We're adding an inspection robot to the hire fleet: a wheeled indoor machine that patrols switch rooms and substations, reads dials and lamps with a zoom camera on a mast, and sniffs for SF6 and combustible gas. Site crews can't be in those rooms all night, and hired units get hard use from people who've never seen them before. Reckon on 100 a year. It's a middle-priced product: cost matters, but a unit standing idle costs us more.

The camera and its lamp must look at a dial square-on anywhere from 1.05 to 1.45 m high, turn all the way round, and tilt 80° up and down. Getting to full height may take half a minute. Leave room for 1 kg of heavier optics later. With the mast down it has to pass under 1.15 m, be no more than 550 mm wide and 850 mm long, and turn on the spot in a 900 mm gangway. Keep it under 85 kg. It should patrol at 1 m/s and run 5 hours on a charge, from 24 V at 120 W average. Trench covers stand up to 5 mm proud, and sometimes one is missing, so it mustn't drive into the hole. The rooms are dusty and nobody will be there to wipe the camera's window. It needs an emergency stop, and the mast mustn't crush a hand. One person must be able to push a dead unit out of the way, and our field man must be able to change the battery or a drive wheel on site with hand tools.

We'll build it ourselves. We're a small sheet-metal and machine shop with one fitter on assembly. Simple patterns and formers are fine, but there's no money for injection moulds or press tools.

## Design

**What the gangway and the trench covers ask**

I size everything for the 85 kg limit, or 834 N. The hard cases are a 5 mm lip, an open trench at full speed, and a 900 mm gangway. The gangway settles the layout. With the drive axle in the middle of a 500 x 700 mm deck, the corners sweep 2 x (347 + 60) = 814 mm. Drive wheels 150 mm further back would save two castors but sweep 1.08 m. So there are two drive wheels in the middle and a castor near each corner.

Six wheels on a stiff frame don't all touch. When the front castors climb 5 mm, the frame rises 2.5 mm at the axle and fixed drive wheels lose their grip. Each drive wheel therefore hangs on a sprung trailing arm, with 11 mm of travel up and 13 down.

**Grip, torque and stopping**

The spring is fitted 42 mm short of its free length at 2.1 N/mm, which is 88 N. It acts 255 mm from the pivot and the wheel sits at 160 mm, so it puts 140 N on the tyre. The arm and its drive weigh about 3 kg, which brings that to about 170 N. Fitted 36 mm short, it would leave 150 N, and a 5 mm lip would need a friction of 0.45, more than the 0.4 that braking counts on.

At the mass limit each castor carries (834 - 340)/4 = 123.5 N. A 75 mm castor wheel needs 0.576 of its load to climb 5 mm, so the front pair asks 142 N. That is 71 N per drive wheel, or 5.7 N m at the 80 mm radius. A 150 W servo with a 20:1 gearbox gives 8 N m rated and 1.25 m/s.

The pivot is 48 mm above the floor and 160 mm ahead of the axle, so braking takes only 0.3 of the braking force off the tyre. Driving adds the same share: at the lip each tyre carries 170 + 0.3 x 71 = 191 N and needs a friction of 0.37. With friction as low as 0.4, the two tyres still brake with 2 x 0.4 x 170/1.12 = 121 N. From 1.25 m/s, 85 kg would take 0.61 m to stop, including 0.05 s of delay, so the controller keeps to 1 m/s, which takes 0.40 m. Two laser distance sensors under the deck look at the floor 700 mm ahead of the castors. Unless both see it, the robot keeps to 0.3 m/s, where it stops in 47 mm and the corner drop sensors, 75 mm ahead of the trailing castors, see a hole in time if they pass over it.

**A mast that folds under 1.15 m**

The lens is 1,008 mm up when lowered, so reaching 1.45 m takes 442 mm of travel. In a single stage the two rows of guide pads are only 478 mm apart when down, and the last 36 mm wouldn't hold the head steady. Stages of 340 and 249 mm bring the lens to 1,597 mm, and the pad rows are still 138 and 198 mm apart.

One motor with a chain could move both stages, but a broken chain drops the head. I give each stage its own Tr16 x 4 screw and worm gear motor. The lead angle is 5.2°, so the screw holds by itself as long as thread friction stays above 0.09. The lower stage lifts about 20 kg, heavier optics included: 196 N plus some 100 N of friction, against 500 N rated. At 300 rpm a stage moves 20 mm/s, so both are up in 17 s.

The tubes are 6063 extrusions, 122, 112 and 102 mm square, with 2.5 mm between them for acetal sliders. On two faces the sliders are rigid. On the opposite two they sit on wave washers and take up the extrusions' tolerance. The column stands on a 4 mm steel tunnel, which four outriggers tie to the side frames.

**Holding the camera still**

Pan and tilt use the same unit: a NEMA 17 stepper, a 2:1 belt and a 50:1 worm, rated at 4.5 N m. The worm's 4.5° lead keeps the head where it is without current. One kilogram at the window, 88 mm from the tilt axis, asks 0.86 N m. Each worm block swings on a dowel, so the fitter sets the mesh and doesn't depend on the housing's tolerance.

Pan turns on two 6907 bearings round a fixed hollow shaft. Tilt has two 6905 bearings, preloaded by a wave washer. A small gear motor swings a wiper across the camera's window.

**Hands, stop and dead units**

A rubber safety edge leads the rim of the tray under the head by 6 mm and trips in 2. It blocks both lifts' down inputs through its own relay, and up stays free. With an inner tube of 504 mm, the tray would come down to 15 mm above the shroud. The tube is 91 mm longer than that, and a push tube of 529 mm carries the upper nut and the home flag to match, so a hand keeps 100 mm below the edge. The emergency stop drops the motor supply through a two-channel relay, and the wheel brakes close.

Those brakes also lock a dead robot. Two M6 screws kept in the deck go through slots into the swing arms and draw the wheels 11 mm off the floor. The robot then rolls on four castors carrying about 209 N each, rated 75 kg.

**Making a hundred a year**

Frame, skirts, shroud and brackets are laser-cut and bent steel, welded where they never come apart. The deck is 6 mm aluminium plate. Pod shells and pan base are thin, deep cups, sand cast in A356 from simple patterns and milled only where something seats. The head's two housing halves are milled from block, which wastes metal but needs no pattern. The foot round the shroud is vacuum-formed ABS. Mast collars and the gas sensors' hood are printed in PA12. The tubes need three extrusion dies for 52 to 59 m of each section a year, the one tooling cost to watch.

**Power, air and cables**

The pack is 24 V x 30 Ah = 720 Wh, and five hours at 120 W take 600 Wh. SF6 is heavier than air and settles, so a fan draws air through a low front grille, 133 mm above the floor, over the gas modules.

Two cables share a 28-turn coil up the mast. It is 336 mm long when closed and stretches to about 3.4 times that. A sleeve and two guide rods keep it off the screws. A slip ring carries the leads into the head, and the hollow tilt shaft takes them to the pods.

**Building and servicing it**

The welded frame gets its castors, drives and most of its electronics first. The column is built aside and bolted down with four M8 screws, then come deck, skirts, rack and shroud. The head is also built aside, and joins the mast with four screws and one plug.

For service the mast is down and the power off. The foot slides up the shroud after two screws, which bares the tow slots and the battery hatch. A drive unit drops out through the floor after six screws and its plug. For that the robot must be jacked up by about 120 mm, since the wheel is 160 mm high and the skirt's edge is 40 mm above the ground.

**Check against the brief**

- Lens height: met, 1,008 to 1,597 mm. Pan is endless. Tilt is 90° each way.
- Raising time: met, 17 s.
- Heavier optics: met for torque and lift force, as above. The pod's size still limits them.
- Lowered height: met, about 1,008 + 122 = 1,130 mm at the worst tilt.
- Width, length and turning: met, at 500 mm, about 730 mm over switch and headlight, and 0.81 m.
- Mass: the pieces' volumes and catalogue masses add up to about 77 kg, under 85; to be weighed.
- Speed: met at 1 m/s, but only forwards, outside tight turns, with the mast down and the floor in sight. Otherwise, and over the first 700 mm after switching on or a tight turn, it is 0.3 m/s, and 0.1 m/s either way until the castors have swung round.
- Five hours: met on paper, with a sixth of the pack in reserve. Once the pack has aged below 83% of its capacity, it must be replaced.
- 5 mm lips: the motors are strong enough, and from a standstill the tyres need a friction of 71/(170 + 21) = 0.37, where braking counts on 0.4; to be tested on dusty floors. Missed in reverse from a standstill: there driving unloads the tyres, and they need 71/(170 - 21) = 0.48. The controller must back off for a run-up, whose speed has to be worked out, or the springs must be stiffer.
- Open trenches: missed where a hole's side edge runs just outside a castor; the rest is to be tested. At 1.25 m/s, 0.61 m would leave little of the 700, so the controller keeps to 1 m/s and stops within 0.40 m. In reverse the drop sensors lead by only 15 mm until the castors have swung round, so until then it keeps to 0.1 m/s either way and stops within 9 mm. After switching on or a tight turn it crosses the first 700 mm, which it hasn't seen, at 0.3 m/s. But the drop sensors stand 68 mm further out than the castors, and the look-ahead sensors 20 mm, so a hole whose side edge runs between goes unseen. Sensors must be added in line with the castors.
- Gas sensing and window cleaning: provided, to be tested. No part is explosion-protected, so ignition stays open: the buyer must say whether any room can hold an explosive mixture.
- Dust and hard use: not shown. The head is sealed, but the chassis is open below and its fan has no filter; both need trials.
- Emergency stop and hand protection: to be tested. With the mast down, 100 mm stay free below the safety edge.
- Pushing a dead unit, and changing the battery: met with hand tools, though the foot must come up first. Pushing it over a 5 mm lip from a standstill takes about 240 N.
- Changing a drive wheel: missed with hand tools alone. The whole drive comes out below, so the robot needs a jack. The side frame and floor must open beside each wheel, so that it slides off sideways once it is drawn up and the skirts are off. Four skirt screws have to move for that, and the stiffness of frame and floor has to be worked out.
- No moulds or press tools: met.
- Cost: not costed. Picking sliders for each mast and setting two worm meshes take the fitter's time; whether one fitter can manage a hundred a year has to be worked out.
- Stability with the mast fully up is also to be tested. The low speed limit is there for it. But 755 x 0.16/1.6 = 76 N at the lens tips the robot at 77 kg, so fixed feet outside the castors must catch it; their reach has to be worked out. Clear of the 5 mm lips and within the 550 mm width they hold less than 755 x 0.275/1.6 = 130 N, and whether that is enough has to be tested.

**Before one goes out on hire**

The model that follows has no openings beside the drive wheels, no feet against tipping and no floor sensors in line with the castors. All three hold up its release, and so does the climb over a 5 mm lip in reverse, until a run-up or stiffer springs are shown to manage it.

design.py (build123d, millimetres) builds the pieces and their assembly, and ends with product, the parts list, where each made piece names the folder of its shop programs. Part 1 of 6:

FILE: design.py
"""Indoor power inspection robot: sprung differential drive, two-stage mast, pan-tilt head with a camera pod and a lamp pod."""

import functools
import math

from build123d import *


def grid(x, y, x0=0, y0=0):
    """Four points at +-x, +-y from (x0, y0)."""
    return [(x0 + i * x, y0 + j * y) for i in (-1, 1) for j in (-1, 1)]


def ring(d, count, start=45):
    """Points evenly spaced on a circle."""
    turns = [math.radians(start + 360 * k / count) for k in range(count)]
    return [(d / 2 * math.cos(a), d / 2 * math.sin(a)) for a in turns]


# ---------------------------------------------------------------- Standards
PITCH = {2: 0.4, 3: 0.5, 4: 0.7, 5: 0.8, 6: 1, 8: 1.25}
CLEAR = {2: 2.4, 3: 3.4, 4: 4.5, 5: 5.5, 6: 6.6, 8: 9}
CAP_HEAD = {2: (3.8, 1.5), 3: (5.5, 2.5), 4: (7, 3), 5: (8.5, 4), 6: (10, 5), 8: (13, 6)}  # ISO 4762: head, key
BUTTON_KEY = {3: 2, 4: 2.5, 5: 3, 6: 4}  # ISO 7380 and ISO 10642
NUT = {5: (8, 4.7), 6: (10, 5.2)}  # ISO 4032 and ISO 7040: across flats, height of the hexagon
WELD_NUT = {4: (9, 3.5, 6), 8: (14, 6.5, 10.5)}  # DIN 929: across flats, height, hole
CLINCH = {3: (6.3, 1.5, 4.2), 4: (7.9, 2, 5.4), 5: (8.7, 2, 6.4)}  # self-clinching nuts: body, height, hole
SINK = 2.24  # ISO 10642 head, in thread diameters
B608, B6000, B6905, B6907 = (8, 22, 7), (10, 26, 8), (25, 42, 9), (35, 55, 10)  # ball bearings: bore, outside, width
PAN_SEAL, TILT_SEAL = (40, 50, 5), (30, 37, 4)  # DIN 3760 lip seals
LARGE_WASHER = {4: (4.3, 12, 1), 5: (5.3, 15, 1.2), 6: (6.4, 18, 1.6)}  # ISO 7093: bore, outside, thickness
SPRING_WASHER = (5.1, 9.2, 1.2)  # DIN 127 B, M5
LOCK_THREAD, LOCK_NUT_D, LOCK_NUT_H, LOCK_RELIEF = 20, 32, 6, 2  # DIN 981 KM4, M20 x 1
PANEL_HOLE = 22.3  # IEC 60947 panel buttons
CIRCLIP_GROOVE, CIRCLIP_D, CIRCLIP_OUTSIDE = 1.1, 9.6, 16  # DIN 471, 10 x 1
LEAD_IN = 0.5
SLIP = 0.02  # off a shaft that slides into a reamed hole
SIDES = (-1, 1)
UP, DOWN, LEFT, RIGHT, FRONT, REAR = (0, 0, 1), (0, 0, -1), (-1, 0, 0), (1, 0, 0), (0, -1, 0), (0, 1, 0)

# ---------------------------------------------------------------- Chassis, outside
DECK_W, DECK_L, DECK_R, DECK_T, DECK_EDGE, DECK_Z = 500, 700, 60, 6, 1.5, 205
DECK_SCREWS = grid(241, 250)
DECK_FLUSH_SCREWS = grid(241, 208) + grid(241, 166)
DECK_SPARE_HOLES = grid(100, 52, 0, -268)
DECK_OPENING, DECK_SLOT, DECK_SLOT_Y = (150, 128), (110, 26), 145  # for the column and the cables
DECK_HATCH = (304, 110)  # over the battery and under the foot
SKIRT_W, SKIRT_L, SKIRT_R, SKIRT_T, SKIRT_Z, SKIRT_SEAM = 496, 696, 50, 1.5, 40, 0.3  # a seam in the middle of each side
SKIRT_TOP = DECK_Z - DECK_T - 0.5
LEDGE_Z, SLOT_Y = 162, -260
SKIRT_SCREW_Z, SKIRT_SCREW_PITCH = 48, 65
SKIRT_END_X = [k * SKIRT_SCREW_PITCH for k in range(-2, 3)]
SKIRT_SIDE_Y = (60, 240)
GRILLE_X, GRILLE_Z, GRILLE_HOLE = 105, 133, 1.8
GRILLE = [(0, 0)] + [p for d, count in ((8, 6), (16, 12), (24, 16), (32, 20), (40, 24)) for p in ring(d, count, 0)]
HEADLIGHT, HEADLIGHT_R, HEADLIGHT_T, HEADLIGHT_Z, HEADLIGHT_SCREW_X = (70, 37), 12, 6, 87, 27
HEADLIGHT_LENS, HEADLIGHT_RIBS, HEADLIGHT_GROOVES = (42, 31), 7, (5, 9, 13)
STRIP_Z, STRIP_H, STRIP_FROM, STRIP_TO, STRIP_LEDS = 122, 16, 14, 76, 5  # red strips: angles round the corner
LIDAR_W, LIDAR_H, LIDAR_BASE_H, LIDAR_HOOD, LIDAR_Y, LIDAR_Z = 50, 70, 53, 42, -311, 126
LIDAR_SCREWS = [(-18, 0), (18, 0)]
MAIN_SWITCH_AT, ANTENNA_AT, ANTENNA_HOLE = (-150, 170), (150, 170), 12.5  # x and z on the rear skirt
DOCK_BLOCK, DOCK_Z, DOCK_PAD_X, DOCK_PAD_D, DOCK_PAD_T, DOCK_STUD = (120, 40, 10), 150, 25, 28, 4, 22
DOCK_SCREWS, DOCK_LEAD_HOLE = grid(52, 12), 28
DOCK_SHANK, DOCK_SHANK_PLAY = (10, 8), 0.1  # diameter and flats; the shank is longer than the block is thick, so that the nut clamps only metal
DOCK_LUG, DOCK_LUG_BARREL = (5.3, 9.5, 0.8), (5, 9.5, 14)  # flag terminal: hole, ring, thickness; its barrel's diameter, offset and height
DOCK_BRACKET_T, DOCK_BRACKET_W, DOCK_BRACKET_FOOT, DOCK_BRACKET_TOP = 4, 130, 300, 172
SONAR, SONARS_AT = (18, 25), [(s * 100, 140) for s in SIDES]  # thread and length; x and z on the rear skirt
DOCK_EYE, DOCK_EYE_AT = (12, 25), (0, 184)
DROP_SENSOR, DROP_SENSORS_AT, PROBE_PLAY = (12, 40), grid(228, 305), 0.5  # in the floor's corners
LOOKOUT, LOOKOUT_X, LOOKOUT_Z, LOOKOUT_DIP = (22, 30, 11), 180, 188, 16  # under the deck in the lidar's slot; they see the floor 700 ahead of the castors
LOOKOUT_BACK, LOOKOUT_SCREWS, LOOKOUT_FOOT, LOOKOUT_LEAD_X, LOOKOUT_LEAD_HOLE = 5, [(-7, 7), (7, 7)], 16, 150, 8

# ---------------------------------------------------------------- Frame and running gear
FRAME_T, FLOOR_Z, FLOOR_LIP = 3, 64, 23
FLOOR_W, FLOOR_L = SKIRT_W - 2 * SKIRT_T, SKIRT_L - 2 * SKIRT_T
FLOOR_END_LIP, FLOOR_SIDE_LIP, FLOOR_R = 380, 580, 42
WELL, WELL_X, MOTOR_SLOT = (66, 172), 189, 74
SIDE_X, SIDE_L, SIDE_FLANGE = 226, 514, 20
SIDE_H = DECK_Z - DECK_T - FLOOR_Z
SIDE_WINDOWS = [(-175, 110), (0, 130), (175, 110)]  # middle and length
SIDE_WINDOW_H, SIDE_WINDOW_Z = 76, 66
CASTOR_X, CASTOR_Y, CASTOR_H, CASTOR_WELL = 160, 260, 100, 140
CASTOR_D, CASTOR_W, CASTOR_TRAIL, CASTOR_PLATE, CASTOR_RACE, CASTOR_FORK = 75, 25, 30, (67, 77, 2.5), 50, 37
CASTOR_HOLES = grid(25.75, 30.75)
BEAM_L, BEAM_W, BEAM_Z = 430, 150, CASTOR_H + FRAME_T
TUNNEL_T, TUNNEL_L, TUNNEL_W, TUNNEL_Z = 4, 280, 132, 128
OUTRIGGER_FOOT, OUTRIGGER_KNEE, OUTRIGGER_ARCH, OUTRIGGER_TOP = (106, 146), 112, (174, 144), (150, 176)  # it steps over the swing arm and the wheel
MOTOR_LEAD_X, MOTOR_LEAD_Z, MOTOR_LEAD_HOLE = 86, 88, 30
PLUG_NOTCH, EDGE_STRIP = (180, 54), (168, 6, 1.5)  # the motors' plugs and cables sink into this notch of the floor; length, depth and wall of the strip on its edge
TRACK, WHEEL_D, WHEEL_W, WHEEL_RIM, WHEEL_HUB = 400, 160, 40, 140, 36
AXLE_Z = WHEEL_D / 2
ARM_X, ARM_T, ARM_H, ARM_BOSS, ARM_NOSE, ARM_NOSE_Z = 170, 16, 22, 72, 107, (83, 97)
PIVOT_Y, PIVOT_Z, PIVOT_D, BUSH_D, BUSH_L, BUSH_FLANGE = -160, 48, 10, 12, 12, (18, 1)  # low and far ahead: traction shifts only 0.3 of itself onto the tyre
CLEVIS_GAP, CLEVIS_EAR, CLEVIS_H, CLEVIS_SPAN, CLEVIS_WEB = 18.2, 13, 20, (-21, 18), 8
CLEVIS_W = CLEVIS_GAP + 2 * CLEVIS_EAR
PIN_GROOVE_Z = -CLEVIS_W - 0.1
CLEVIS_SCREWS = grid(16.5, 12)
ARM_SLOT, CLEVIS_WINDOW = 30, (52, 42)  # each drive goes in and out through the floor
PLATE_Z, PLATE_W, PLATE_SCREW_X = FLOOR_Z - FRAME_T, 84, 35
HANGER_L, HANGER_SCREWS, HANGER_SLOT = 56, grid(PLATE_SCREW_X, 17), (20, 14)
CLEVIS_Z = PLATE_Z - FRAME_T
DROOP_L, DROOP_Y, DROOP_SCREWS = 24, 102, [(-PLATE_SCREW_X, 0), (PLATE_SCREW_X, 0)]
SERVO_W, SERVO_LENGTHS, SERVO_PILOT, SERVO_SHAFT, SERVO_HUB = 60, (62, 66, 28), 40, 14, (22, 44)  # gearbox, motor, brake with encoder
SERVO_SCREWS = ring(52, 4)
SERVO_PLUG, SERVO_PLUG_D, SERVO_ELBOW = -135, 12, (39, 17)  # an angled plug: how far it stands off the motor's axis, and its length along it
SPRING_Y, SPRING_D, SPRING_WIRE, SPRING_COILS, SPRING_FITTED, SPRING_FREE = 95, 24, 2.2, 11, 56, 98  # 2.1 N/mm: 170 N on each tyre, 415 N left on the castors
SEAT_T, SEAT_PEG, SEAT_PEG_H, SEAT_SPIGOT = 3, 18, 19, 8
SEAT_LAND, SEAT_TIP, SEAT_CHAMFER = 4, 12, 0.5  # the peg centres the end coil, then tapers clear of the spring, which leans as the arm swings
BAR_W, BAR_H = 30, 16
BAR_Z = ARM_NOSE_Z[1] + 2 * SEAT_T + SPRING_FITTED
BAR_SCREW_Y = (-8, 8)
BAR_SHIM = (7, 13, 1)  # DIN 988, packed to suit the width of the welded frame
BAR_END_X = SIDE_X - BAR_SHIM[2]
TOW_Y, TOW_SCREW_L, TOW_SCREWS_AT = 55, 120, [(s * 134, 178) for s in SIDES]  # where the tow screws draw the arms up, and where they are kept
TOW_SLOT, TOW_SLOT_Y = (20, 7), 50  # a tow screw leans with its arm: 10.5 forward in the deck at the full lift

# ---------------------------------------------------------------- Supply and electronics
BATTERY, BATTERY_Y, BATTERY_PLUG = (250, 104, 125), -132.5, (-30, 105)
BATTERY_STOP_W, BATTERY_STOP_H, BATTERY_PLAY = 160, 50, 1
STRAP_T, STRAP_W, STRAP_FOOT, STRAP_Y, STRAP_SCREW_X = 3, 32, 150, -118, 142
BATTERY_PAD, BATTERY_PAD_X, BATTERY_PAD_FITTED = (40, 30, 4), 90, 2.8
DRIVER, DRIVER_AT, DRIVER_SCREWS = (130, 80, 34), (0, 140), grid(72, 25)
FUSE, FUSE_AT, FUSE_SCREWS = (26, 50, 26), (114, 140), [(0, -31), (0, 31)]
BRAKE_RESISTOR, BRAKE_RESISTOR_AT = (26, 50, 20), (-114, 140)
SHELF, SHELF_POST, SHELF_SCREWS = (410, 132, 3), 15, grid(195, 55) + [(0, -55), (0, 55)]
SHELF_Z = BEAM_Z + SHELF_POST + SHELF[2]
CONVERTER, CONVERTER_AT, CONVERTER_SCREWS = (62, 62, 28), (-140, -25), [(-37, 0), (37, 0)]
CONTACTOR, CONTACTOR_AT, CONTACTOR_SCREWS = (44, 54, 40), (140, -15), [(-28, 0), (28, 0)]
CHARGE_DIODE, CHARGE_DIODE_AT, CHARGE_DIODE_SCREWS = (44, 30, 18), (-140, 35), [(-27, 0), (27, 0)]
BRANCH_FUSES, BRANCH_FUSES_AT = (44, 30, 24), (140, 38)
EAR_T = 2  # mounting ears of the bought boxes
BOARD_T, BOARD_R, BOARD_HOLE, BOARD_POST = 1.6, 3, 3.2, 8
BASE_BOARD, BASE_BOARD_SCREWS, BASE_BOARD_REST = (180, 104), grid(85, 47), (-6, -43)  # it rests on a fifth post between its large plugs
BASE_PLUGS = {"supply": (80, 26), "contactor": (82, -2), "stop": (56, -28), "converter": (-80, -8), "battery": (-82, -30), "upper lift": (-52, -43), "mast": (-22, -43),
              "network": (-22, -30), "lower lift": (8, -43), "guard": (18, -29), "computer": (30, -44), "wheels": (46, -44), "front": (68, -43), "rear": (40, 43)}
BRACKET_T = 2
VENT_T, VENT_W, VENT_Y, VENT_FOOT, VENT_TOP, VENT_HOLE = 3, 56, -343, 40, 159.5, 36
VENT_SEAL, VENT_SEAL_GIVE = (52, 42, 5), 1  # outside, inside and free thickness; how far the skirt presses it in
VENT_SCREWS, VENT_FOOT_SCREWS = grid(16, 16), [(-15, 32), (15, 32)]
FAN_W, FAN_T = 40, 10
STOOL_W, STOOL_L, STOOL_FOOT, STOOL_SCREWS = 56, 34, 48, [(-41, 0), (41, 0)]
SNIFFER, SNIFFER_SCREWS = (36, 36, 34), [(-24, 0), (24, 0)]
SNIFFER_AT = [(95, y) for y in (-243.5, -207, -280)]
HOOD, HOOD_Y, HOOD_WALL, HOOD_EAR_T, HOOD_SCREWS = (86, 145, 55), -267, 2, 3.5, [(-49, 0), (49, 0)]
SLOT_COVER_WINDOW, SLOT_COVER_WINDOW_Z = (30, 44), 132
TERMINALS, TERMINALS_AT = (36, 26, 24), (0, -235)
RACK_W, RACK_H, RACK_Y, RACK_SIDE = 200, 400, 70, 24
RACK_GUSSET, RACK_FOOT = (80, 120), (20, 66)  # each side widens down to the deck: depth and height; width and length of its foot
RACK_SCREWS = grid(87, 24, 0, 47)
COMPUTER, COMPUTER_Z, COMPUTER_SCREWS = (150, 126, 48), 135, grid(82, 45)
ROUTER, ROUTER_Z, ROUTER_SCREWS = (100, 70, 26), 255, [(-57, 0), (57, 0)]
RELAY, RELAY_Z, EDGE_RELAY_Z = (100, 45, 28), 320, 372

# ---------------------------------------------------------------- Shroud and foot
SHROUD_W, SHROUD_L, SHROUD_R, SHROUD_T, SHROUD_Y, SHROUD_Z = 240, 250, 25, 1.5, 50, 670
SHROUD_CAP_T, SHROUD_OPENING = 2, 128
SHROUD_TAB, SHROUD_TAB_W, SHROUD_EAR, SHROUD_EAR_W, SHROUD_EAR_Y = 30, 150, 25, 80, -50  # a tab at the rear, an ear at each side
SHROUD_TAB_SCREWS, SHROUD_EAR_SCREWS = [(s * 55, SHROUD_L / 2 + 22) for s in SIDES], grid(SHROUD_W / 2 + 16, 25, 0, SHROUD_EAR_Y)
DOOR, DOOR_OPENING, DOOR_Z, DOOR_SCREWS = (190, 400), (180, 345), 230, [(-70, 190), (70, 190)]  # in the shroud's back, over the deck
BUTTON_AT = (96, 140)
STOP_AT = (0, 140)  # behind the mast
FOOT_W, FOOT_L, FOOT_R, FOOT_H, FOOT_SHEET, FOOT_WALL = 360, 524, 90, 50, 3, 2.5
FOOT_FLARE, FOOT_FLARE_H, FOOT_FLARE_R, FOOT_DRAFT = (44, 102), 44, 80, 2
FOOT_GAP, FOOT_TRIM = 2, (3, 6)  # the collar's play takes the forming's and the weldment's tolerance; a foam strip inside it closes the gap
FOOT_Y, FOOT_OPENING = SHROUD_Y + SHROUD_T / 2, (SHROUD_W, SHROUD_L + SHROUD_T)  # its collar also holds the door's lower end
FOOT_SCREWS, FOOT_SCREW_HOLE = [(-60, 246), (60, 246)], 7  # in the brim behind the shroud

# ---------------------------------------------------------------- Mast
STROKE, UPPER_STROKE = 340, 249  # the upper stage stops early on its way down, and leaves a hand 100 under the safety edge
FIXED_TUBE = (122, 18, 2.5)  # width, corner radius, wall
MIDDLE_TUBE, INNER_TUBE = (112, 15, 2.5), (102, 12, 3)
MIDDLE_LINES, INNER_LINES, LINE_W, LINE_DEPTH = 30, 26, 1.6, 0.4
FIXED_TOP, MIDDLE_Z, MIDDLE_TOP = 664, 158, 676
COLLAR_H, COLLAR_LIP, COLLAR_PLAY = 3, 2.5, 0.7
# Inside the mast
MAST_PLATE, MAST_BOLTS = (176, 130, 8), grid(77, 46)
FIXED_PORTS, INNER_PORTS, PORT_BOSS, PORT_DEPTH = grid(65, 30), grid(43.5, 43.5), 10, 16
MAST_LEAD_HOLES, MAST_LEAD_Z, MAST_LEAD_D = (-9, 9, 30), 12, 14
# Each row of pads has two sliders, at the front and the right, and opposite them two sprung sliders, which press the tube against them with 60 N.
# These follow a gap that is 0.6 smaller (100 N) to 0.6 larger (18 N). The rigid ones are picked for each mast from steps of 0.2; the middle one is drawn
SLIDER, SLIDER_GAP, SLIDER_LEAD_IN, SLIDER_FLOAT, STOP_PAD_T, STOP_PAD_EDGE = (70, 24), 2.5, 0.8, 0.6, 2, 0.3
SLIDER_PEGS, SLIDER_PEG, SLIDER_PEG_H = [(-20, 0), (20, 0)], 8, 2.4  # the pegs end flush in the tube walls and can be seen on the raised middle tube
SLIDER_SPRING, SLIDER_GROOVE = (17.8, 21.6, 0.3, 1.2), (2.5, 0.6)  # wave washer round each peg: bore, outside, strip, fitted height (2.1 free); width and depth of its groove
SPINDLE_X, SPINDLE_Y, SPINDLE_D, SPINDLE_LEAD, SPINDLE_L = 23, -14, 16, 4, 400  # Tr16 x 4: 1 N m lifts 650 N
SPINDLE_END, SPINDLE_END_D, SPINDLE_FLAT = 36, 8, 7
LIFT_NUT_FLANGE, LIFT_NUT_BODY, LIFT_NUT_SCREWS = (42, 8), (24, 32), ring(33, 4)
CONSOLE_H, CONSOLE_T, CONSOLE_W, CONSOLE_END, CONSOLE_LEG = 49, 14, 44, 18, 11
CONSOLE_SPAN = (-20, 31)
CONSOLE_SCREWS = [(0, CONSOLE_SPAN[0] - CONSOLE_LEG / 2), (0, CONSOLE_SPAN[1] + CONSOLE_LEG / 2)]
LIFT_GEARBOX, LIFT_MOTOR_D, LIFT_MOTOR_NECK, LIFT_MOTOR_X, LIFT_MOTOR_AT = (40, 48, 34), 45, 20, (23, 67), (14, 24.5)  # 0.13 N m at 4500 rpm, 15:1 at 60%: 1.15 N m at 300 rpm
LIFT_MOTOR_SCREWS = [(s * x, y) for x, y in ((15, -13), (13, 24.5)) for s in SIDES]  # clear of the worm and its wheel
KEEPER, LIFT_MOTOR_SEAT = (44, 50, 4), 7.8
LIFT_SENSOR, LIFT_SENSOR_NUT, LIFT_SENSOR_AT, LIFT_SENSOR_GAP = (8, 30), (13, 4), (36, -24), 1  # shielded, and 10 clear of the keeper
SENSOR_BRACKET_W, SENSOR_BRACKET_Z, SENSOR_BRACKET_SCREW_Z, FLAG_ARM = 16, (3, 36), (8, 16), 14
NUT_PLATE_T, NUT_PLATE_PLAY, NUT_PLATE_SCREW_X, FLAG_T = 12, 0.6, 30, 3  # the play, on each side, takes up the extrusion's tolerance
PUSH_TUBE_D, PUSH_TUBE_WALL = 40, 7.5
COIL_Y, COIL_D, COIL_TURNS, COIL_SLEEVE, COIL_SLEEVE_FLARE = 24, 33, 28, (42, 46, 450), 1.5  # 336 long when closed, and drawn out to 3.4 times that
COIL_SLEEVE_HOLE = COIL_SLEEVE[1] + 0.2
GUIDE_ROD, LOWER_ROD, UPPER_ROD = (8, 424), (7, COIL_Y + 4), (-7, COIL_Y + 4)  # inside the coil; they pass each other 6 apart, and never leave the sleeve
ROD_SEAT, ROD_PLAY, ROD_TIP = 4, 0.04, (2, 12)  # the faced foot stands in a milled seat; diameter and length of the point
TOP_PLATE, SOCKET_AT, SOCKET_D = (120, 120, 8), (6, 37), 16
EDGE_LEAD_X, EDGE_LEAD_Z, EDGE_LEAD_HOLE = -33, 777, 8
FIXED_Z = TUNNEL_Z + MAST_PLATE[2]
NUT_PLATE_Z = FIXED_Z + CONSOLE_H + KEEPER[2]
INNER_Z = NUT_PLATE_Z + NUT_PLATE_T
# Middles of each stage's pads: the row at the foot of the rising tube, the row in the outer tube's mouth, and the stop pads
LOWER_PADS, UPPER_PADS = ((foot + 13, mouth - 15, mouth - 15 - SLIDER[1] - stroke) for foot, mouth, stroke in ((MIDDLE_Z, FIXED_TOP, STROKE), (INNER_Z, MIDDLE_TOP, UPPER_STROKE)))

# ---------------------------------------------------------------- Adapter
TRAY_W, TRAY_H, TRAY_T, TRAY_Z = 160, 32, 1.5, 808
TRAY_SCREWS, HEAD_BOLTS = grid(53, 32), grid(70, 70)
TRAY_OPENING, TRAY_SCREW_ROOM = 100, 11
TRAY_EAR_T, TRAY_EAR_W, TRAY_EAR_X, TRAY_EAR_Z, TRAY_SIDE_SCREW = 3, 80, 46, 784, (25, 791)
TRAY_PLAY = 0.25  # at each ear, for the coats and the bends; the tray's sides spring in under their screws
EDGE_W, EDGE_Z = 8, (770, 782)  # the safety edge leads the tray's rim by 6: it trips in 2, and both lifts stop from full speed in 1 more
EDGE_RAIL_T, EDGE_RAIL_OPENING = 4, 124  # it backs the edge all round, gives 0.1 under 30 N, and passes over the top plate
DAMPER_PLATE_T, DAMPER_D, DAMPER_H, DAMPER_STUD = 2, 20, 20, 18
FOAM_D, FOAM_BORE, FOAM_FREE = 124, 104, 13.5
FOAM_GIVE = (2 * FOAM_FREE - DAMPER_H) / 4  # at each face of each ring
INNER_TOP = TRAY_Z - TRAY_T - TRAY_EAR_T - TOP_PLATE[2]
PUSH_TUBE_L = 529
BASE_Z = TRAY_Z + 2 * DAMPER_PLATE_T + DAMPER_H

# ---------------------------------------------------------------- Head, outside
FLANGE_W, FLANGE_R, FLANGE_T = 178, 12, 8
BASE_D, BASE_TOP_D, BASE_H = 132, 120, 68
BREATHER_X, BREATHER_Z, BREATHER_SEAT = 64, 19, 12
HOUSING_W, HOUSING_L, HOUSING_H, HOUSING_R, HOUSING_EDGE, SEAM_Z = 134, 150, 170, 4, 1.5, 56
HOUSING_CHAMFER = 2.5
HEAD_Z, TILT_Z, TILT_POSE = BASE_Z + BASE_H + 2, 106, 46
POD_X, POD_PLATE_T, POD_W, POD_R, POD_EDGE = 71, 8, 95, 7, 6
POD_FRONT, POD_REAR, POD_H, POD_TAPER = 88, 105, 124, 8
POD_SEAM, POD_SEAM_INSET = (1, 0.5), 9  # width and depth of the lines along the top and bottom of each pod's front
WINDOW_X, WINDOW_D, WINDOW_T, WINDOW_CLEAR = 124, 68, 3, 62
WIPER_X, WIPER_Z, WIPER_L, WIPER_W, WIPER_PARK, WIPER_SWEEP = 89, -44, 100, 9, 3, 78
WIPER_HUB, WIPER_HUB_Z, WIPER_ARM_T, WIPER_BLADE = (34, 10, 6), 5.2, 0.4, (30, WIPER_L)
WIPER_KNEE, WIPER_BEND, WIPER_SET = 32, 3, 6  # the arm's bend as it sits, and how many degrees further it is made: 1.4 N on the middle of the blade
WIPER_SADDLE, WIPER_SADDLE_SCREWS, WIPER_PIN = (14, 3, 7), [(-4, 0), (4, 0)], (1.2, 4.3)  # length, web and height; diameter and height of the blade's pivot
WIPER_SPINE, WIPER_SPINE_Z, WIPER_PRESS, WIPER_ROCK = 7, (3, 5.5), 0.2, 1  # the blade's steel back; how far its lip is pressed in; how far it rocks on the glass
WIPER_ARM_SCREWS, WIPER_MOTOR_SCREWS, WIPER_BEZEL_T = [(15, 0), (24, 0)], [(7.5, 0), (13.5, 0)], 1

# ---------------------------------------------------------------- Head, inside
GASKET_T, GASKET_GAP = 0.6, 0.5
POD_GASKET_T = 0.8  # closed-cell foam, since the posts set its gap
BASE_WALL, BASE_RECESS, BASE_WEB, BASE_SPOT_FACE = 5, (86, 12), 8, (86, 3)
PAN_FLANGE, PAN_SPIGOT, PAN_SCREWS = (78, 6), (48, BASE_WEB), ring(66, 4)
SLIP_RING, SLIP_RING_FLANGE, SLIP_RING_SCREWS = (22, 26), (44, 2.4), ring(35, 3, 90)
SHAFT_D, SHAFT_BORE, SHAFT_MIDDLE, KEY_W, KEY_DEPTH, KEY_HEIGHT, WHEEL_KEY_L, POD_KEY_L = 25, 13, 30, 4, 2.4, 1.8, 16, 8  # DIN 6885 keys 4 x 4, small for the sake of the hollow shafts
HOLDER_D, HOLDER_T, HOLDER_SCREWS = 80, 6, ring(67, 4, 0)
HOUSING_WALL, HOUSING_POCKET_R, LOWER_POCKET_R, HOUSING_LIP = 5, 12, 17, (2, 3)
HOUSING_SCREWS, HOUSING_SCREW_SEAT = grid(61.5, 69.5), (7.6, 30)
PLATFORM_D, PLATFORM_Z = 76, 24
CAP_D, CAP_T, CAP_SPIGOT, CAP_L, CAP_SCREWS = 76, 3, 48, 16, ring(62, 4)
TILT_SPRING = (35, 41.6, 0.5, 2)  # wave washer behind the camera side's outer ring (4 free): 52 to 88 N over the stack's tolerance, against 37 N of the wheel's thrust
TILT_BEARING_X = HOUSING_W / 2 + CAP_T - CAP_L  # inner face of each bearing
TILT_SLOT_X, TILT_SLOT = 38, (30, 11)  # beside both motors, so that the cables swing free
TILT_LIMIT, TILT_STOP_R, TILT_STOP_PIN, TILT_STOP_SLOT = 93, 44, (6, 14), (7, 2.5)  # the controller keeps within 90; each pin is shut in between its sled and the slot's floor
MODULE, TEETH, PRESSURE_ANGLE, WORM_D, WORM_L, BACKLASH = 1.25, 50, 20, 16, 26, 0.05
WORM_TIP, WORM_ROOT = WORM_D + 2 * MODULE, WORM_D - 2.5 * MODULE
GEAR_D, GEAR_W, GEAR_HUB, GEAR_BOSS = MODULE * TEETH, 10, (39, 14), (31, 2)
LEAD, HELIX, CENTRES = math.pi * MODULE, math.degrees(math.atan(MODULE / WORM_D)), (GEAR_D + WORM_D) / 2
MAGNET_R, MAGNET_D = 23, 4
WORM_SPAN, WORM_NECK, WORM_END, SCREW_FLAT = 24, 11, 52, 0.5
BLOCK_X, BLOCK_H, BLOCK_Z, BLOCK_END_HOLE, BLOCK_WINDOW, BLOCK_WINDOW_R = (-14, 21), 30, (-35, 31), 14, (46, 14), 3.5
BLOCK_SCREWS, BLOCK_END_SCREWS = [(15.5, -16), (15.5, 16)], [(x, y) for x in (-10.5, 16.5) for y in (-11, 11)]
BLOCK_DOWEL, BLOCK_DOWEL_D, BLOCK_SCREW_HOLE, BLOCK_SCREW_SEAT = (15.5, -28), 4, 6.2, (11, 6)  # the block swings on its dowel: 0.4 either way at the mesh
SHIM, SHIM_T = (15, 21), 1  # DIN 988, packed until the worm has no end play
MOTOR_PLATE_T, MOTOR_PLATE_W, BELT_SLACK = 3, 44, 2
STEPPER_W, STEPPER_L, STEPPER_PILOT, STEPPER_SHAFT, STEPPER_SCREWS = 42.3, 40, 22, (5, 24), grid(15.5, 15.5)  # NEMA 17
BELT_PITCH, BELT_W, BELT_CENTRES, PULLEY_TEETH, PULLEY_Z, PULLEY_HUB = 2, 6, 48.6, (40, 20), 36, 7  # GT2, 158 long
HOME_SENSOR, HOME_SENSOR_SCREW, HOME_SENSOR_NOSE, HOME_SENSOR_GAP = (39, 10, 5), 15.5, (4, 6), 1.5
HEAD_BOARD, HEAD_BOARD_Y, HEAD_BOARD_POST, HEAD_BOARD_SCREWS = (106, 52), -38, 50, grid(48, 21)
HEAD_PLUGS = {"mast": (-5, 11), "bus": (5, 11), "video": (3, 4.5), "pan": (-22, 20), "tilt": (-6, -20), "camera": (30, 11), "wiper": (19, 20), "lamp": (35, 20), "homes": (-30, -20)}
POD_WALL, POD_FRONT_WALL, POD_SCREWS, POD_POST, POD_PAD = 4.5, 6, grid(62, 41, 22), 80, 11
POD_POCKET, POD_POCKET_X = (50, 84, 5), 51
SLED_L, SLED_X, SLED_DROP, SLED_REACH, SLED_LEG = 42, -41, 25, 66, 36
SLED_SCREWS, OPTIC_SCREWS = [(x, 30.5) for x in (-53, -29)], [(x, WINDOW_X - POD_X) for x in (-53, -29)]
OPTIC, OPTIC_REAR, OPTIC_FRONT, LAMP_D, LAMP_CUP = (45, 50), -14, -80, 60, 18
WIPER_GEARBOX, WIPER_SEAT, WIPER_SHAFT_D, WIPER_TAIL, WIPER_GLAND = (16, 12, 23), 4.5, 3, 6, (4.7, 1.2)
WIPER_ROOM_DEPTH = WIPER_GEARBOX[2] + 5
RIM_Z = POD_PLATE_T + GASKET_GAP
SHELL_H = POD_W - RIM_Z
POD_PAD_Z = POD_POST - GASKET_GAP  # from the shell's rim


# ================================================================ Features that many pieces share
ON, UNDER = (Align.CENTER, Align.CENTER, Align.MIN), (Align.CENTER, Align.CENTER, Align.MAX)


def spot(point, up=UP, along=None):
    """A place whose z points `up` and whose x points `along`."""
    return Plane(origin=point, x_dir=along, z_dir=up).location


def spots(points, z=0, up=UP, at=(0, 0)):
    """Places at the points (x, y) of a level face."""
    return [spot((at[0] + x, at[1] + y, z), up) for x, y in points]


def within(frames, places):
    """Each of the places in each of the frames."""
    return [frame * place for frame in frames for place in places]


def drill(places, d, depth):
    with Locations(*places):
        Cylinder(d / 2, depth, align=UNDER, mode=Mode.SUBTRACT)


def tap(places, m, depth):
    """A blind tapped hole: the thread, and the core hole under it."""
    drill(places, m, depth)
    drill(places, m - PITCH[m], depth + 3 * PITCH[m])


def countersink(places, m, depth):
    """A clearance hole for an ISO 10642 screw."""
    drill(places, CLEAR[m], depth)
    with Locations(*places):
        Cone(m / 2, SINK * m / 2, (SINK - 1) * m / 2, align=UNDER, mode=Mode.SUBTRACT)


def seat(places, d, depth):
    """A bore with a lead-in."""
    drill(places, d, depth)
    with Locations(*places):
        Cone(d / 2 - LEAD_IN, d / 2 + LEAD_IN, 2 * LEAD_IN, align=UNDER, mode=Mode.SUBTRACT)


def slab(w, l, r, z0, z1, at=(0, 0), mode=Mode.ADD):
    """A block with rounded upright corners."""
    with BuildSketch(Plane.XY.offset(z0)) as plan:
        with Locations(at):
            RectangleRounded(w, l, r)
    extrude(plan.sketch, amount=z1 - z0, mode=mode)


def rod(d, z0, z1, at=(0, 0), mode=Mode.ADD):
    with Locations((*at, z0)):
        Cylinder(d / 2, z1 - z0, align=ON, mode=mode)


def turn(*corners):
    """Revolves the outline (diameter, z) about z; a third number chamfers that corner."""
    points, outline = [Vector(c[0] / 2, c[1]) for c in corners], []
    for k, (corner, p) in enumerate(zip(corners, points)):
        neighbours = points[k - 1], points[(k + 1) % len(points)]
        outline += [p + (q - p).normalized() * corner[2] for q in neighbours] if len(corner) > 2 else [p]
    with BuildSketch(Plane.XZ) as half:
        with BuildLine():
            Polyline(*outline, close=True)
        make_face()
    revolve(half.sketch, Axis.Z)


def fold(plane, points, t, width, radius=None):
    """Sheet of thickness t, bent along a middle line in the plane, `width` wide about that plane."""
    line, radius = [Vector(*p) for p in points], radius or t
    across = [Vector(a.Y - b.Y, b.X - a.X).normalized() for a, b in zip(line, line[1:])]
    pairs = list(zip(across[:1] + across, across + across[-1:]))
    sides = {s: [p + (a + b) * (s * t / 2 / (1 + a.dot(b))) for p, (a, b) in zip(line, pairs)] for s in SIDES}
    with BuildSketch(plane) as section:
        with BuildLine():
            Polyline(*sides[-1], *sides[1][::-1], close=True)
        make_face()
        for s in SIDES:
            for p, (a, b) in list(zip(sides[s], pairs))[1:-1]:
                fillet(section.vertices().sort_by_distance(p)[0], radius if s * a.cross(b).Z > 0 else radius + t)
    extrude(section.sketch, amount=width / 2, both=True)


def upright(angle):
    """The upright plane through the origin whose x points that way in plan."""
    return Plane.XZ.rotated((0, 0, angle))


def key_slot(place, length, width, depth):
    """A round-ended keyway, cut down from the place along its x."""
    with BuildSketch(Plane(place)) as slot:
        SlotOverall(length, width)
    extrude(slot.sketch, amount=-depth, mode=Mode.SUBTRACT)


def hub_keyway(bore, width, height, z0, z1):
    """A broached keyway toward +x, `height` above the bore."""
    with Locations((0, 0, z0)):
        Box(bore / 2 + height, width, z1 - z0, align=(Align.MIN, Align.CENTER, Align.MIN), mode=Mode.SUBTRACT)


def hexagon(across, z0, z1, mode=Mode.ADD):
    with BuildSketch(Plane.XY.offset(z0)) as plan:
        RegularPolygon(across / 2, 6, major_radius=False)
    extrude(plan.sketch, amount=z1 - z0, mode=mode)


# ================================================================ Standard parts
@functools.cache
def make_cap_screw(m, length):
    head, key = CAP_HEAD[m]
    with BuildPart() as screw:
        turn((0, -length), (m, -length, 0.12 * m), (m, 0), (head, 0), (head, m, 0.1 * m), (0, m))
        hexagon(key, 0.45 * m, m, Mode.SUBTRACT)
    return screw.part


@functools.cache
def make_button_screw(m, length):
    with BuildPart() as screw:
        turn((0, -length), (m, -length, 0.12 * m), (m, 0), (1.9 * m, 0), (1.9 * m, 0.1 * m), (1.5 * m, 0.38 * m), (0.9 * m, 0.55 * m), (0, 0.55 * m))
        hexagon(BUTTON_KEY[m], 0.15 * m, m, Mode.SUBTRACT)
    return screw.part


@functools.cache
def make_flush_screw(m, length):
    with BuildPart() as screw:
        turn((0, -length), (m, -length, 0.12 * m), (m, (1 - SINK) * m / 2), (SINK * m, 0), (0, 0))
        hexagon(BUTTON_KEY[m], -0.45 * m, 0, Mode.SUBTRACT)
    return screw.part


@functools.cache
def make_set_screw(m, length):
    with BuildPart() as screw:
        turn((0, -length), (m, -length, 0.15 * m), (m, 0), (0, 0))
        hexagon(m / 2, -length / 2, 0, Mode.SUBTRACT)
    return screw.part


@functools.cache
def make_hex_screw(m, length):
    """ISO 4017."""
    with BuildPart() as screw:
        turn((0, -length), (m, -length, 0.12 * m), (m, 0), (0, 0))
        hexagon(NUT[m][0], 0, 2 * m / 3)
    return screw.part


@functools.cache
def make_dowel(d, length):
    """ISO 2338, standing on z = 0."""
    with BuildPart() as pin:
        turn((0, 0), (d, 0, 0.1 * d), (d, length, 0.1 * d), (0, length))
    return pin.part


@functools.cache
def make_o_ring(bore, cord):
    with BuildPart() as seal:
        Torus((bore + cord) / 2, cord / 2)
    return seal.part


@functools.cache
def make_probe(size):
    """A sensor's threaded barrel behind z = 0, with its face in a collar."""
    d, length = size
    with BuildPart() as probe:
        turn((0, -length), (d, -length), (d, 0), (d + 4, 0), (d + 4, 3, 0.8), (0, 3))
    return probe.part


@functools.cache
def make_nut(m, across=None, height=None):
    with BuildPart() as nut:
        hexagon(across or NUT[m][0], 0, height or NUT[m][1])
        Hole(m / 2)
    return nut.part


@functools.cache
def make_nylon_nut(m):
    """ISO 7040."""
    across, height = NUT[m]
    with BuildPart() as nut:
        hexagon(across, 0, height)
        rod(across - 0.8, height, height + 0.3 * m)
        Hole(m / 2)
    return nut.part


@functools.cache
def make_clinch_nut(m):
    """Its body stands on z = 0, its shank is in the sheet."""
    body, height, shank = CLINCH[m]
    with BuildPart() as nut:
        turn((m, -0.9), (shank, -0.9), (shank, 0), (body, 0), (body, height), (m, height))
    return nut.part


@functools.cache
def make_standoff(m, length, stud=0):
    """Hexagon spacer on z = 0, tapped at the top; below a stud, or tapped too."""
    with BuildPart() as post:
        hexagon(CAP_HEAD[m][0], 0, length)
        drill([Pos(0, 0, length)], m, min(8, length - 2))
        if stud:
            rod(m, -stud, 0)
        else:
            drill([spot((0, 0, 0), DOWN)], m, 8)
    return post.part


@functools.cache
def make_ring(bore, outside, width):
    """A washer, seal, spacer or window on z = 0."""
    with BuildPart() as piece:
        rod(outside, 0, width)
        if bore:
            Hole(bore / 2)
    return piece.part


@functools.cache
def make_wave_washer(bore, outside, t, height):
    """Three waves, as fitted, on z = 0."""
    swing = (height - t) / 2
    with BuildLine() as rims:
        for d in (bore, outside):
            Spline(*[(x, y, swing * (1 + math.cos(3 * math.atan2(y, x)))) for x, y in ring(d, 36, 0)], periodic=True)
    with BuildPart() as washer:
        extrude(Face.make_surface_from_curves(*rims.edges()), amount=t, dir=UP)
    return washer.part


def raceway(size, play=0):
    """Where the balls run in the inner ring, from below."""
    bore, outside, width = size
    d = bore + 0.32 * (outside - bore) + play
    return [(d, 0.3), (d, width / 2 - 1), (d - 1.2, width / 2 - 0.8), (d - 1.2, width / 2 + 0.8), (d, width / 2 + 1), (d, width - 0.3)]


@functools.cache
def make_inner_ring(size):
    (bore, _, width), track = size, raceway(size)
    with BuildPart() as race:
        turn((bore, 0), (track[0][0], 0), *track[1:-1], (track[0][0], width), (bore, width))
    return race.part


@functools.cache
def make_outer_ring(size):
    """With its balls and seals."""
    bore, outside, width = size
    land = outside - 0.3 * (outside - bore)
    with BuildPart() as race:
        turn((land, 0.3), (land, 0), (outside, 0), (outside, width), (land, width), (land, width - 0.3), *raceway(size, 0.1)[::-1])
    return race.part


@functools.cache
def make_lip_seal(size):
    bore, outside, width = size
    with BuildPart() as seal:
        turn((bore + 2, 0), (outside, 0), (outside, width), (outside - 3, width), (outside - 3, 1.5), (bore + 3, 1.5), (bore + 3, width - 1), (bore - 0.4, width - 1))
    return seal.part


@functools.cache
def make_key(width, length):
    """DIN 6885 A, lying on z = 0 along x."""
    with BuildPart() as key:
        with BuildSketch():
            SlotOverall(length, width)
        extrude(amount=width)
    return key.part


@functools.cache
def make_lock_nut():
    with BuildPart() as nut:
        turn((LOCK_THREAD, 0), (LOCK_NUT_D, 0), (LOCK_NUT_D, LOCK_NUT_H, 1.5), (LOCK_THREAD, LOCK_NUT_H))
        with PolarLocations(LOCK_NUT_D / 2, 4):
            Box(4, 4, LOCK_NUT_H, align=ON, mode=Mode.SUBTRACT)
    return nut.part


@functools.cache
def make_circlip(groove, outside):
    """DIN 471, 1 thick."""
    with BuildPart() as clip:
        rod(outside, 0, 1)
        Hole(groove / 2)
        Box(outside, 2, 2, align=(Align.MIN, Align.CENTER, Align.MIN), mode=Mode.SUBTRACT)
    return clip.part


@functools.cache
def make_grommet(hole, wall):
    """In a wall from z = 0 down."""
    bore, rim = hole - 5, hole + (2 if hole > 10 else 1)
    with BuildPart() as grommet:
        turn((bore, 1.5), (rim, 1.5, 0.5), (rim, 0), (hole, 0), (hole, -wall), (rim, -wall), (rim, -wall - 1.5, 0.5), (bore, -wall - 1.5))
    return grommet.part


def make_unit(size, screws, m, fins=0):
    """A bought box of electronics on z = 0, with two mounting ears."""
    w, l, h = size
    reach_x, reach_y = (max(abs(p[k]) for p in screws) + 1.5 * m for k in (0, 1))
    with BuildPart() as unit:
        slab(max(w, 2 * reach_x), max(l, 2 * reach_y), 3, 0, EAR_T)
        slab(w, l, 3, 0, h)
        drill(spots(screws, EAR_T), CLEAR[m], EAR_T)
        if fins:
            with Locations((0, 0, h)), GridLocations(w / (fins + 1), 0, fins, 1):
                Box(w / (fins + 1) / 2, l, 6, align=UNDER, mode=Mode.SUBTRACT)
    return unit.part


# ================================================================ Frame
def skirt_screws(end):
    """The screws of the front (-1) or rear (1) skirt, on its outer faces."""
    across = [spot((x, end * SKIRT_L / 2, SKIRT_SCREW_Z), (0, end, 0)) for x in SKIRT_END_X]
    return across + [spot((s * SKIRT_W / 2, end * y, SKIRT_SCREW_Z), (s, 0, 0)) for s in SIDES for y in SKIRT_SIDE_Y]


PLATE_SCREWS = [(s * ARM_X + x, at_y + y) for s in SIDES for at_y, screws in ((PIVOT_Y, HANGER_SCREWS), (DROOP_Y, DROOP_SCREWS)) for x, y in screws]
STRAP_SCREWS = [(s * STRAP_SCREW_X, STRAP_Y) for s in SIDES]
FLOOR_SCREWS = spots(DRIVER_SCREWS, at=DRIVER_AT) + spots(FUSE_SCREWS, at=FUSE_AT) + spots(FUSE_SCREWS, at=BRAKE_RESISTOR_AT)


def make_floor_pan():
    """z = 0 is its top."""
    t = FRAME_T
    with BuildPart() as pan:
        with BuildSketch(Plane.XY.offset(-t)) as plan:
            RectangleRounded(FLOOR_W - 4 * t, FLOOR_L - 4 * t, FLOOR_R)
            with Locations(*grid(CASTOR_X, CASTOR_Y)):
                Circle(CASTOR_WELL / 2, mode=Mode.SUBTRACT)
            with GridLocations(2 * WELL_X, 0, 2, 1):
                RectangleRounded(*WELL, 5, mode=Mode.SUBTRACT)
            Rectangle(2 * WELL_X, MOTOR_SLOT, mode=Mode.SUBTRACT)
            RectangleRounded(*PLUG_NOTCH, 5, align=(Align.CENTER, Align.MIN), mode=Mode.SUBTRACT)
            with Locations(*[(s * ARM_X, PIVOT_Y) for s in SIDES]):
                RectangleRounded(*CLEVIS_WINDOW, 2, mode=Mode.SUBTRACT)
                RectangleRounded(ARM_SLOT, ARM_NOSE + 4 - PIVOT_Y, 2, align=(Align.CENTER, Align.MIN), mode=Mode.SUBTRACT)
        extrude(amount=t)
        for angle, size, lip in ((0, FLOOR_W, FLOOR_SIDE_LIP), (90, FLOOR_L, FLOOR_END_LIP), (180, FLOOR_W, FLOOR_SIDE_LIP), (270, FLOOR_L, FLOOR_END_LIP)):
            fold(upright(angle), [(size / 2 - 3 * t, -t / 2), (size / 2 - t / 2, -t / 2), (size / 2 - t / 2, -FLOOR_LIP)], t, lip)
        drill(spots(DROP_SENSORS_AT), DROP_SENSOR[0] + PROBE_PLAY, t)
        drill(spots(PLATE_SCREWS + STRAP_SCREWS), CLINCH[5][2], t)
        drill(FLOOR_SCREWS, 3, t)
        drill(within([Pos(0, 0, -FLOOR_Z)], skirt_screws(-1) + skirt_screws(1)), 3, SKIRT_T + t)
    return pan.part


def make_floor_strip():
    """On the edge of the plugs' notch, which is y = 0; z = 0 is the floor's top."""
    length, depth, wall = EDGE_STRIP
    with BuildPart() as strip:
        with BuildSketch(Plane.YZ), Locations((0, -FRAME_T / 2)):
            with Locations((-wall, 0)):
                RectangleRounded(depth + wall, FRAME_T + 2 * wall, 1, align=(Align.MIN, Align.CENTER))
            Rectangle(depth, FRAME_T, align=(Align.MIN, Align.CENTER), mode=Mode.SUBTRACT)
        extrude(amount=length / 2, both=True)
    return strip.part


def make_side_frame():
    """Stands on the floor pan, its inner face at x = 0; the flange carries the deck."""
    t = FRAME_T
    with BuildPart() as side:
        fold(Plane.XZ, [(t / 2, 0), (t / 2, SIDE_H - t / 2), (SIDE_FLANGE, SIDE_H - t / 2)], t, SIDE_L)
        with BuildSketch(Plane.YZ):
            for y, length in SIDE_WINDOWS:
                with Locations((y, SIDE_WINDOW_Z)):
                    RectangleRounded(length, SIDE_WINDOW_H, 20)
        extrude(amount=t, mode=Mode.SUBTRACT)
        drill([spot((t, s * SPRING_Y + y, BAR_Z + BAR_H / 2 - FLOOR_Z), RIGHT) for s in SIDES for y in BAR_SCREW_Y], CLEAR[6], t)
        drill(spots([(x - SIDE_X, y) for x, y in DECK_SCREWS + DECK_FLUSH_SCREWS if x > 0], SIDE_H), WELD_NUT[4][2], t)
    return side.part


def castor_beam():
    """z = 0 is its top."""
    t, y = FRAME_T, (BEAM_W - FRAME_T) / 2
    fold(Plane.YZ, [(-y, FLOOR_Z - BEAM_Z), (-y, -t / 2), (y, -t / 2), (y, FLOOR_Z - BEAM_Z)], t, BEAM_L)
    drill(within([Pos(s * CASTOR_X, 0) for s in SIDES], spots(CASTOR_HOLES)), WELD_NUT[8][2], t)

def make_front_beam():
    with BuildPart() as beam:
        castor_beam()
        feet = within([Pos(s * GRILLE_X, VENT_Y) for s in SIDES], spots(VENT_FOOT_SCREWS)) + spots(STOOL_SCREWS, at=(0, LIDAR_Y)) + spots(HOOD_SCREWS, at=(GRILLE_X, HOOD_Y))
        drill(within([Pos(0, CASTOR_Y)], feet + within([Pos(*p) for p in SNIFFER_AT + [TERMINALS_AT]], spots(SNIFFER_SCREWS))), 3, FRAME_T)
    return beam.part


def make_rear_beam():
    with BuildPart() as beam:
        castor_beam()
        drill(spots(SHELF_SCREWS), 3, FRAME_T)
    return beam.part


def make_tunnel():
    """Bridges the wheel motors and carries the mast; z = 0 stands on the floor pan."""
    t, y, h = TUNNEL_T, (TUNNEL_W - TUNNEL_T) / 2, TUNNEL_Z - FLOOR_Z
    with BuildPart() as tunnel:
        fold(Plane.YZ, [(-y, 0), (-y, h - t / 2), (y, h - t / 2), (y, 0)], t, TUNNEL_L)
        drill(spots(MAST_BOLTS, h), WELD_NUT[8][2], t)
        drill([spot((s * MOTOR_LEAD_X, TUNNEL_W / 2, MOTOR_LEAD_Z - FLOOR_Z), REAR) for s in SIDES], MOTOR_LEAD_HOLE, t)
    return tunnel.part


def make_outrigger():
    """Carries a wall of the tunnel on to the side frame. Lies in x-y, with y as the height above the floor."""
    (inner, outer), arch, top = OUTRIGGER_FOOT, OUTRIGGER_ARCH, OUTRIGGER_TOP
    with BuildPart() as plate:
        with BuildSketch() as outline:
            Polygon((inner, FLOOR_Z), (outer, FLOOR_Z), (outer, OUTRIGGER_KNEE), arch, (SIDE_X, arch[1]), (SIDE_X, top[1]), top, (inner, TUNNEL_Z), align=None)
            fillet([v for v in outline.vertices() if v.Y > FLOOR_Z + 1 and v.X < SIDE_X - 1], 12)
        extrude(amount=TUNNEL_T)
    return plate.part


def make_dock_bracket():
    """Stands on the rear beam, behind the skirt, and takes the push on the charging contacts."""
    t, y = DOCK_BRACKET_T, SKIRT_L / 2 - SKIRT_T - DOCK_BRACKET_T / 2
    with BuildPart() as bracket:
        fold(Plane.YZ, [(DOCK_BRACKET_FOOT, BEAM_Z + t / 2), (y, BEAM_Z + t / 2), (y, DOCK_BRACKET_TOP)], t, DOCK_BRACKET_W)
        drill(within([DOCK_PLACE], spots(DOCK_SCREWS, -SKIRT_T)), 3, t)
        drill(within([DOCK_PLACE], spots(DOCK_PADS, -SKIRT_T)), DOCK_LEAD_HOLE, t)
        drill(spots(SHELF_SCREWS[-1:], BEAM_Z + t, UP, (0, CASTOR_Y)), 12, t)  # round the shelf's post
    return bracket.part


def make_spring_bar():
    with BuildPart() as bar:
        Box(2 * BAR_END_X, BAR_W, BAR_H, align=ON)
        drill(spots([(s * ARM_X, 0) for s in SIDES], BAR_H), SEAT_SPIGOT, BAR_H)
        tap([spot((s * BAR_END_X, y, BAR_H / 2), (s, 0, 0)) for s in SIDES for y in BAR_SCREW_Y], 6, 15)
    return bar.part


# ================================================================ Skirt and deck
def corner_place(angle, radius):
    """On a corner's curve, facing outward; the corner's centre is the origin."""
    way = Vector(1, 0, 0).rotate(Axis.Z, angle)
    return spot(way * radius, way, UP)


@functools.cache
def strip_body(height, inner, outer):
    """A round-ended band on a corner of the skirt."""
    with BuildPart() as band:
        with BuildSketch(upright(STRIP_FROM)):
            with Locations(((inner + outer) / 2, 0)):
                Rectangle(2 * (outer - inner), height)
        revolve(axis=Axis.Z, revolution_arc=STRIP_TO - STRIP_FROM)
        with Locations(*[corner_place(a, (inner + outer) / 2) for a in (STRIP_FROM, STRIP_TO)]):
            Cylinder(height / 2 - 0.01, 2 * (outer - inner))
        add(Pos(0, 0, -height) * make_ring(2 * inner, 2 * outer, 2 * height), mode=Mode.INTERSECT)
    return band.part


def strip_places(end):
    x, y = SKIRT_W / 2 - SKIRT_R, SKIRT_L / 2 - SKIRT_R
    return [Location((s * x, end * y, STRIP_Z), (0, 0, math.degrees(math.atan2(end, s)) - 45)) for s in SIDES]


def skirt_half(end):
    """A U with rolled corners; z = 0 is the floor."""
    x, y, seam = (SKIRT_W - SKIRT_T) / 2, end * (SKIRT_L - SKIRT_T) / 2, end * SKIRT_SEAM
    fold(Plane.XY.offset((SKIRT_Z + SKIRT_TOP) / 2), [(-x, seam), (-x, y), (x, y), (x, seam)], SKIRT_T, SKIRT_TOP - SKIRT_Z, SKIRT_R - SKIRT_T)
    drill(skirt_screws(end), CLEAR[3], SKIRT_T)
    window = strip_body(STRIP_H, SKIRT_R - SKIRT_T - 1, SKIRT_R + 1)
    add([place * window for place in strip_places(end)], mode=Mode.SUBTRACT)


HEADLIGHT_PLACE = spot((0, -SKIRT_L / 2, HEADLIGHT_Z), FRONT, RIGHT)
HEADLIGHT_SCREWS = [(s * HEADLIGHT_SCREW_X, 0) for s in SIDES]
DOCK_PLACE = spot((0, SKIRT_L / 2, DOCK_Z), REAR, RIGHT)
DOCK_PADS = [(s * DOCK_PAD_X, 0) for s in SIDES]
MAIN_SWITCH_PLACE, ANTENNA_PLACE, DOCK_EYE_PLACE, *SONAR_PLACES = (spot((x, SKIRT_L / 2, z), REAR, RIGHT) for x, z in (MAIN_SWITCH_AT, ANTENNA_AT, DOCK_EYE_AT, *SONARS_AT))


def make_front_skirt():
    with BuildPart() as skirt:
        skirt_half(-1)
        with Locations((0, SLOT_Y, LEDGE_Z)):  # the lidar's slot
            Box(DECK_W, DECK_L / 2, DECK_Z, align=(Align.CENTER, Align.MAX, Align.MIN), mode=Mode.SUBTRACT)
        grilles = [spot((s * GRILLE_X, -SKIRT_L / 2, GRILLE_Z), FRONT, RIGHT) for s in SIDES]
        drill(within(grilles, spots(GRILLE)), GRILLE_HOLE, SKIRT_T)
        drill(within([HEADLIGHT_PLACE], spots(HEADLIGHT_SCREWS)), CLINCH[3][2], SKIRT_T)
        drill([HEADLIGHT_PLACE], 14, SKIRT_T)  # for the headlight's lead
    return skirt.part


def make_rear_skirt():
    with BuildPart() as skirt:
        skirt_half(1)
        drill([MAIN_SWITCH_PLACE], PANEL_HOLE, SKIRT_T)
        drill([ANTENNA_PLACE], ANTENNA_HOLE, SKIRT_T)
        drill([DOCK_EYE_PLACE], DOCK_EYE[0] + PROBE_PLAY, SKIRT_T)
        drill(SONAR_PLACES, SONAR[0] + PROBE_PLAY, SKIRT_T)
        drill(within([DOCK_PLACE], spots(DOCK_SCREWS)), CLEAR[3], SKIRT_T)
        drill(within([DOCK_PLACE], spots(DOCK_PADS)), DOCK_LEAD_HOLE, SKIRT_T)
    return skirt.part


LOOKOUT_SHELF = Pos(0, SLOT_Y - BRACKET_T, LOOKOUT_Z) * Rot(LOOKOUT_DIP, 0, 0)  # the root of a bracket's sloping top
LOOKOUT_SEAT = LOOKOUT_SHELF * Pos(0, -LOOKOUT_BACK - LOOKOUT[1] / 2)
LOOKOUT_LEADS = [spot((s * LOOKOUT_LEAD_X, SLOT_Y, LOOKOUT_Z), FRONT) for s in SIDES]
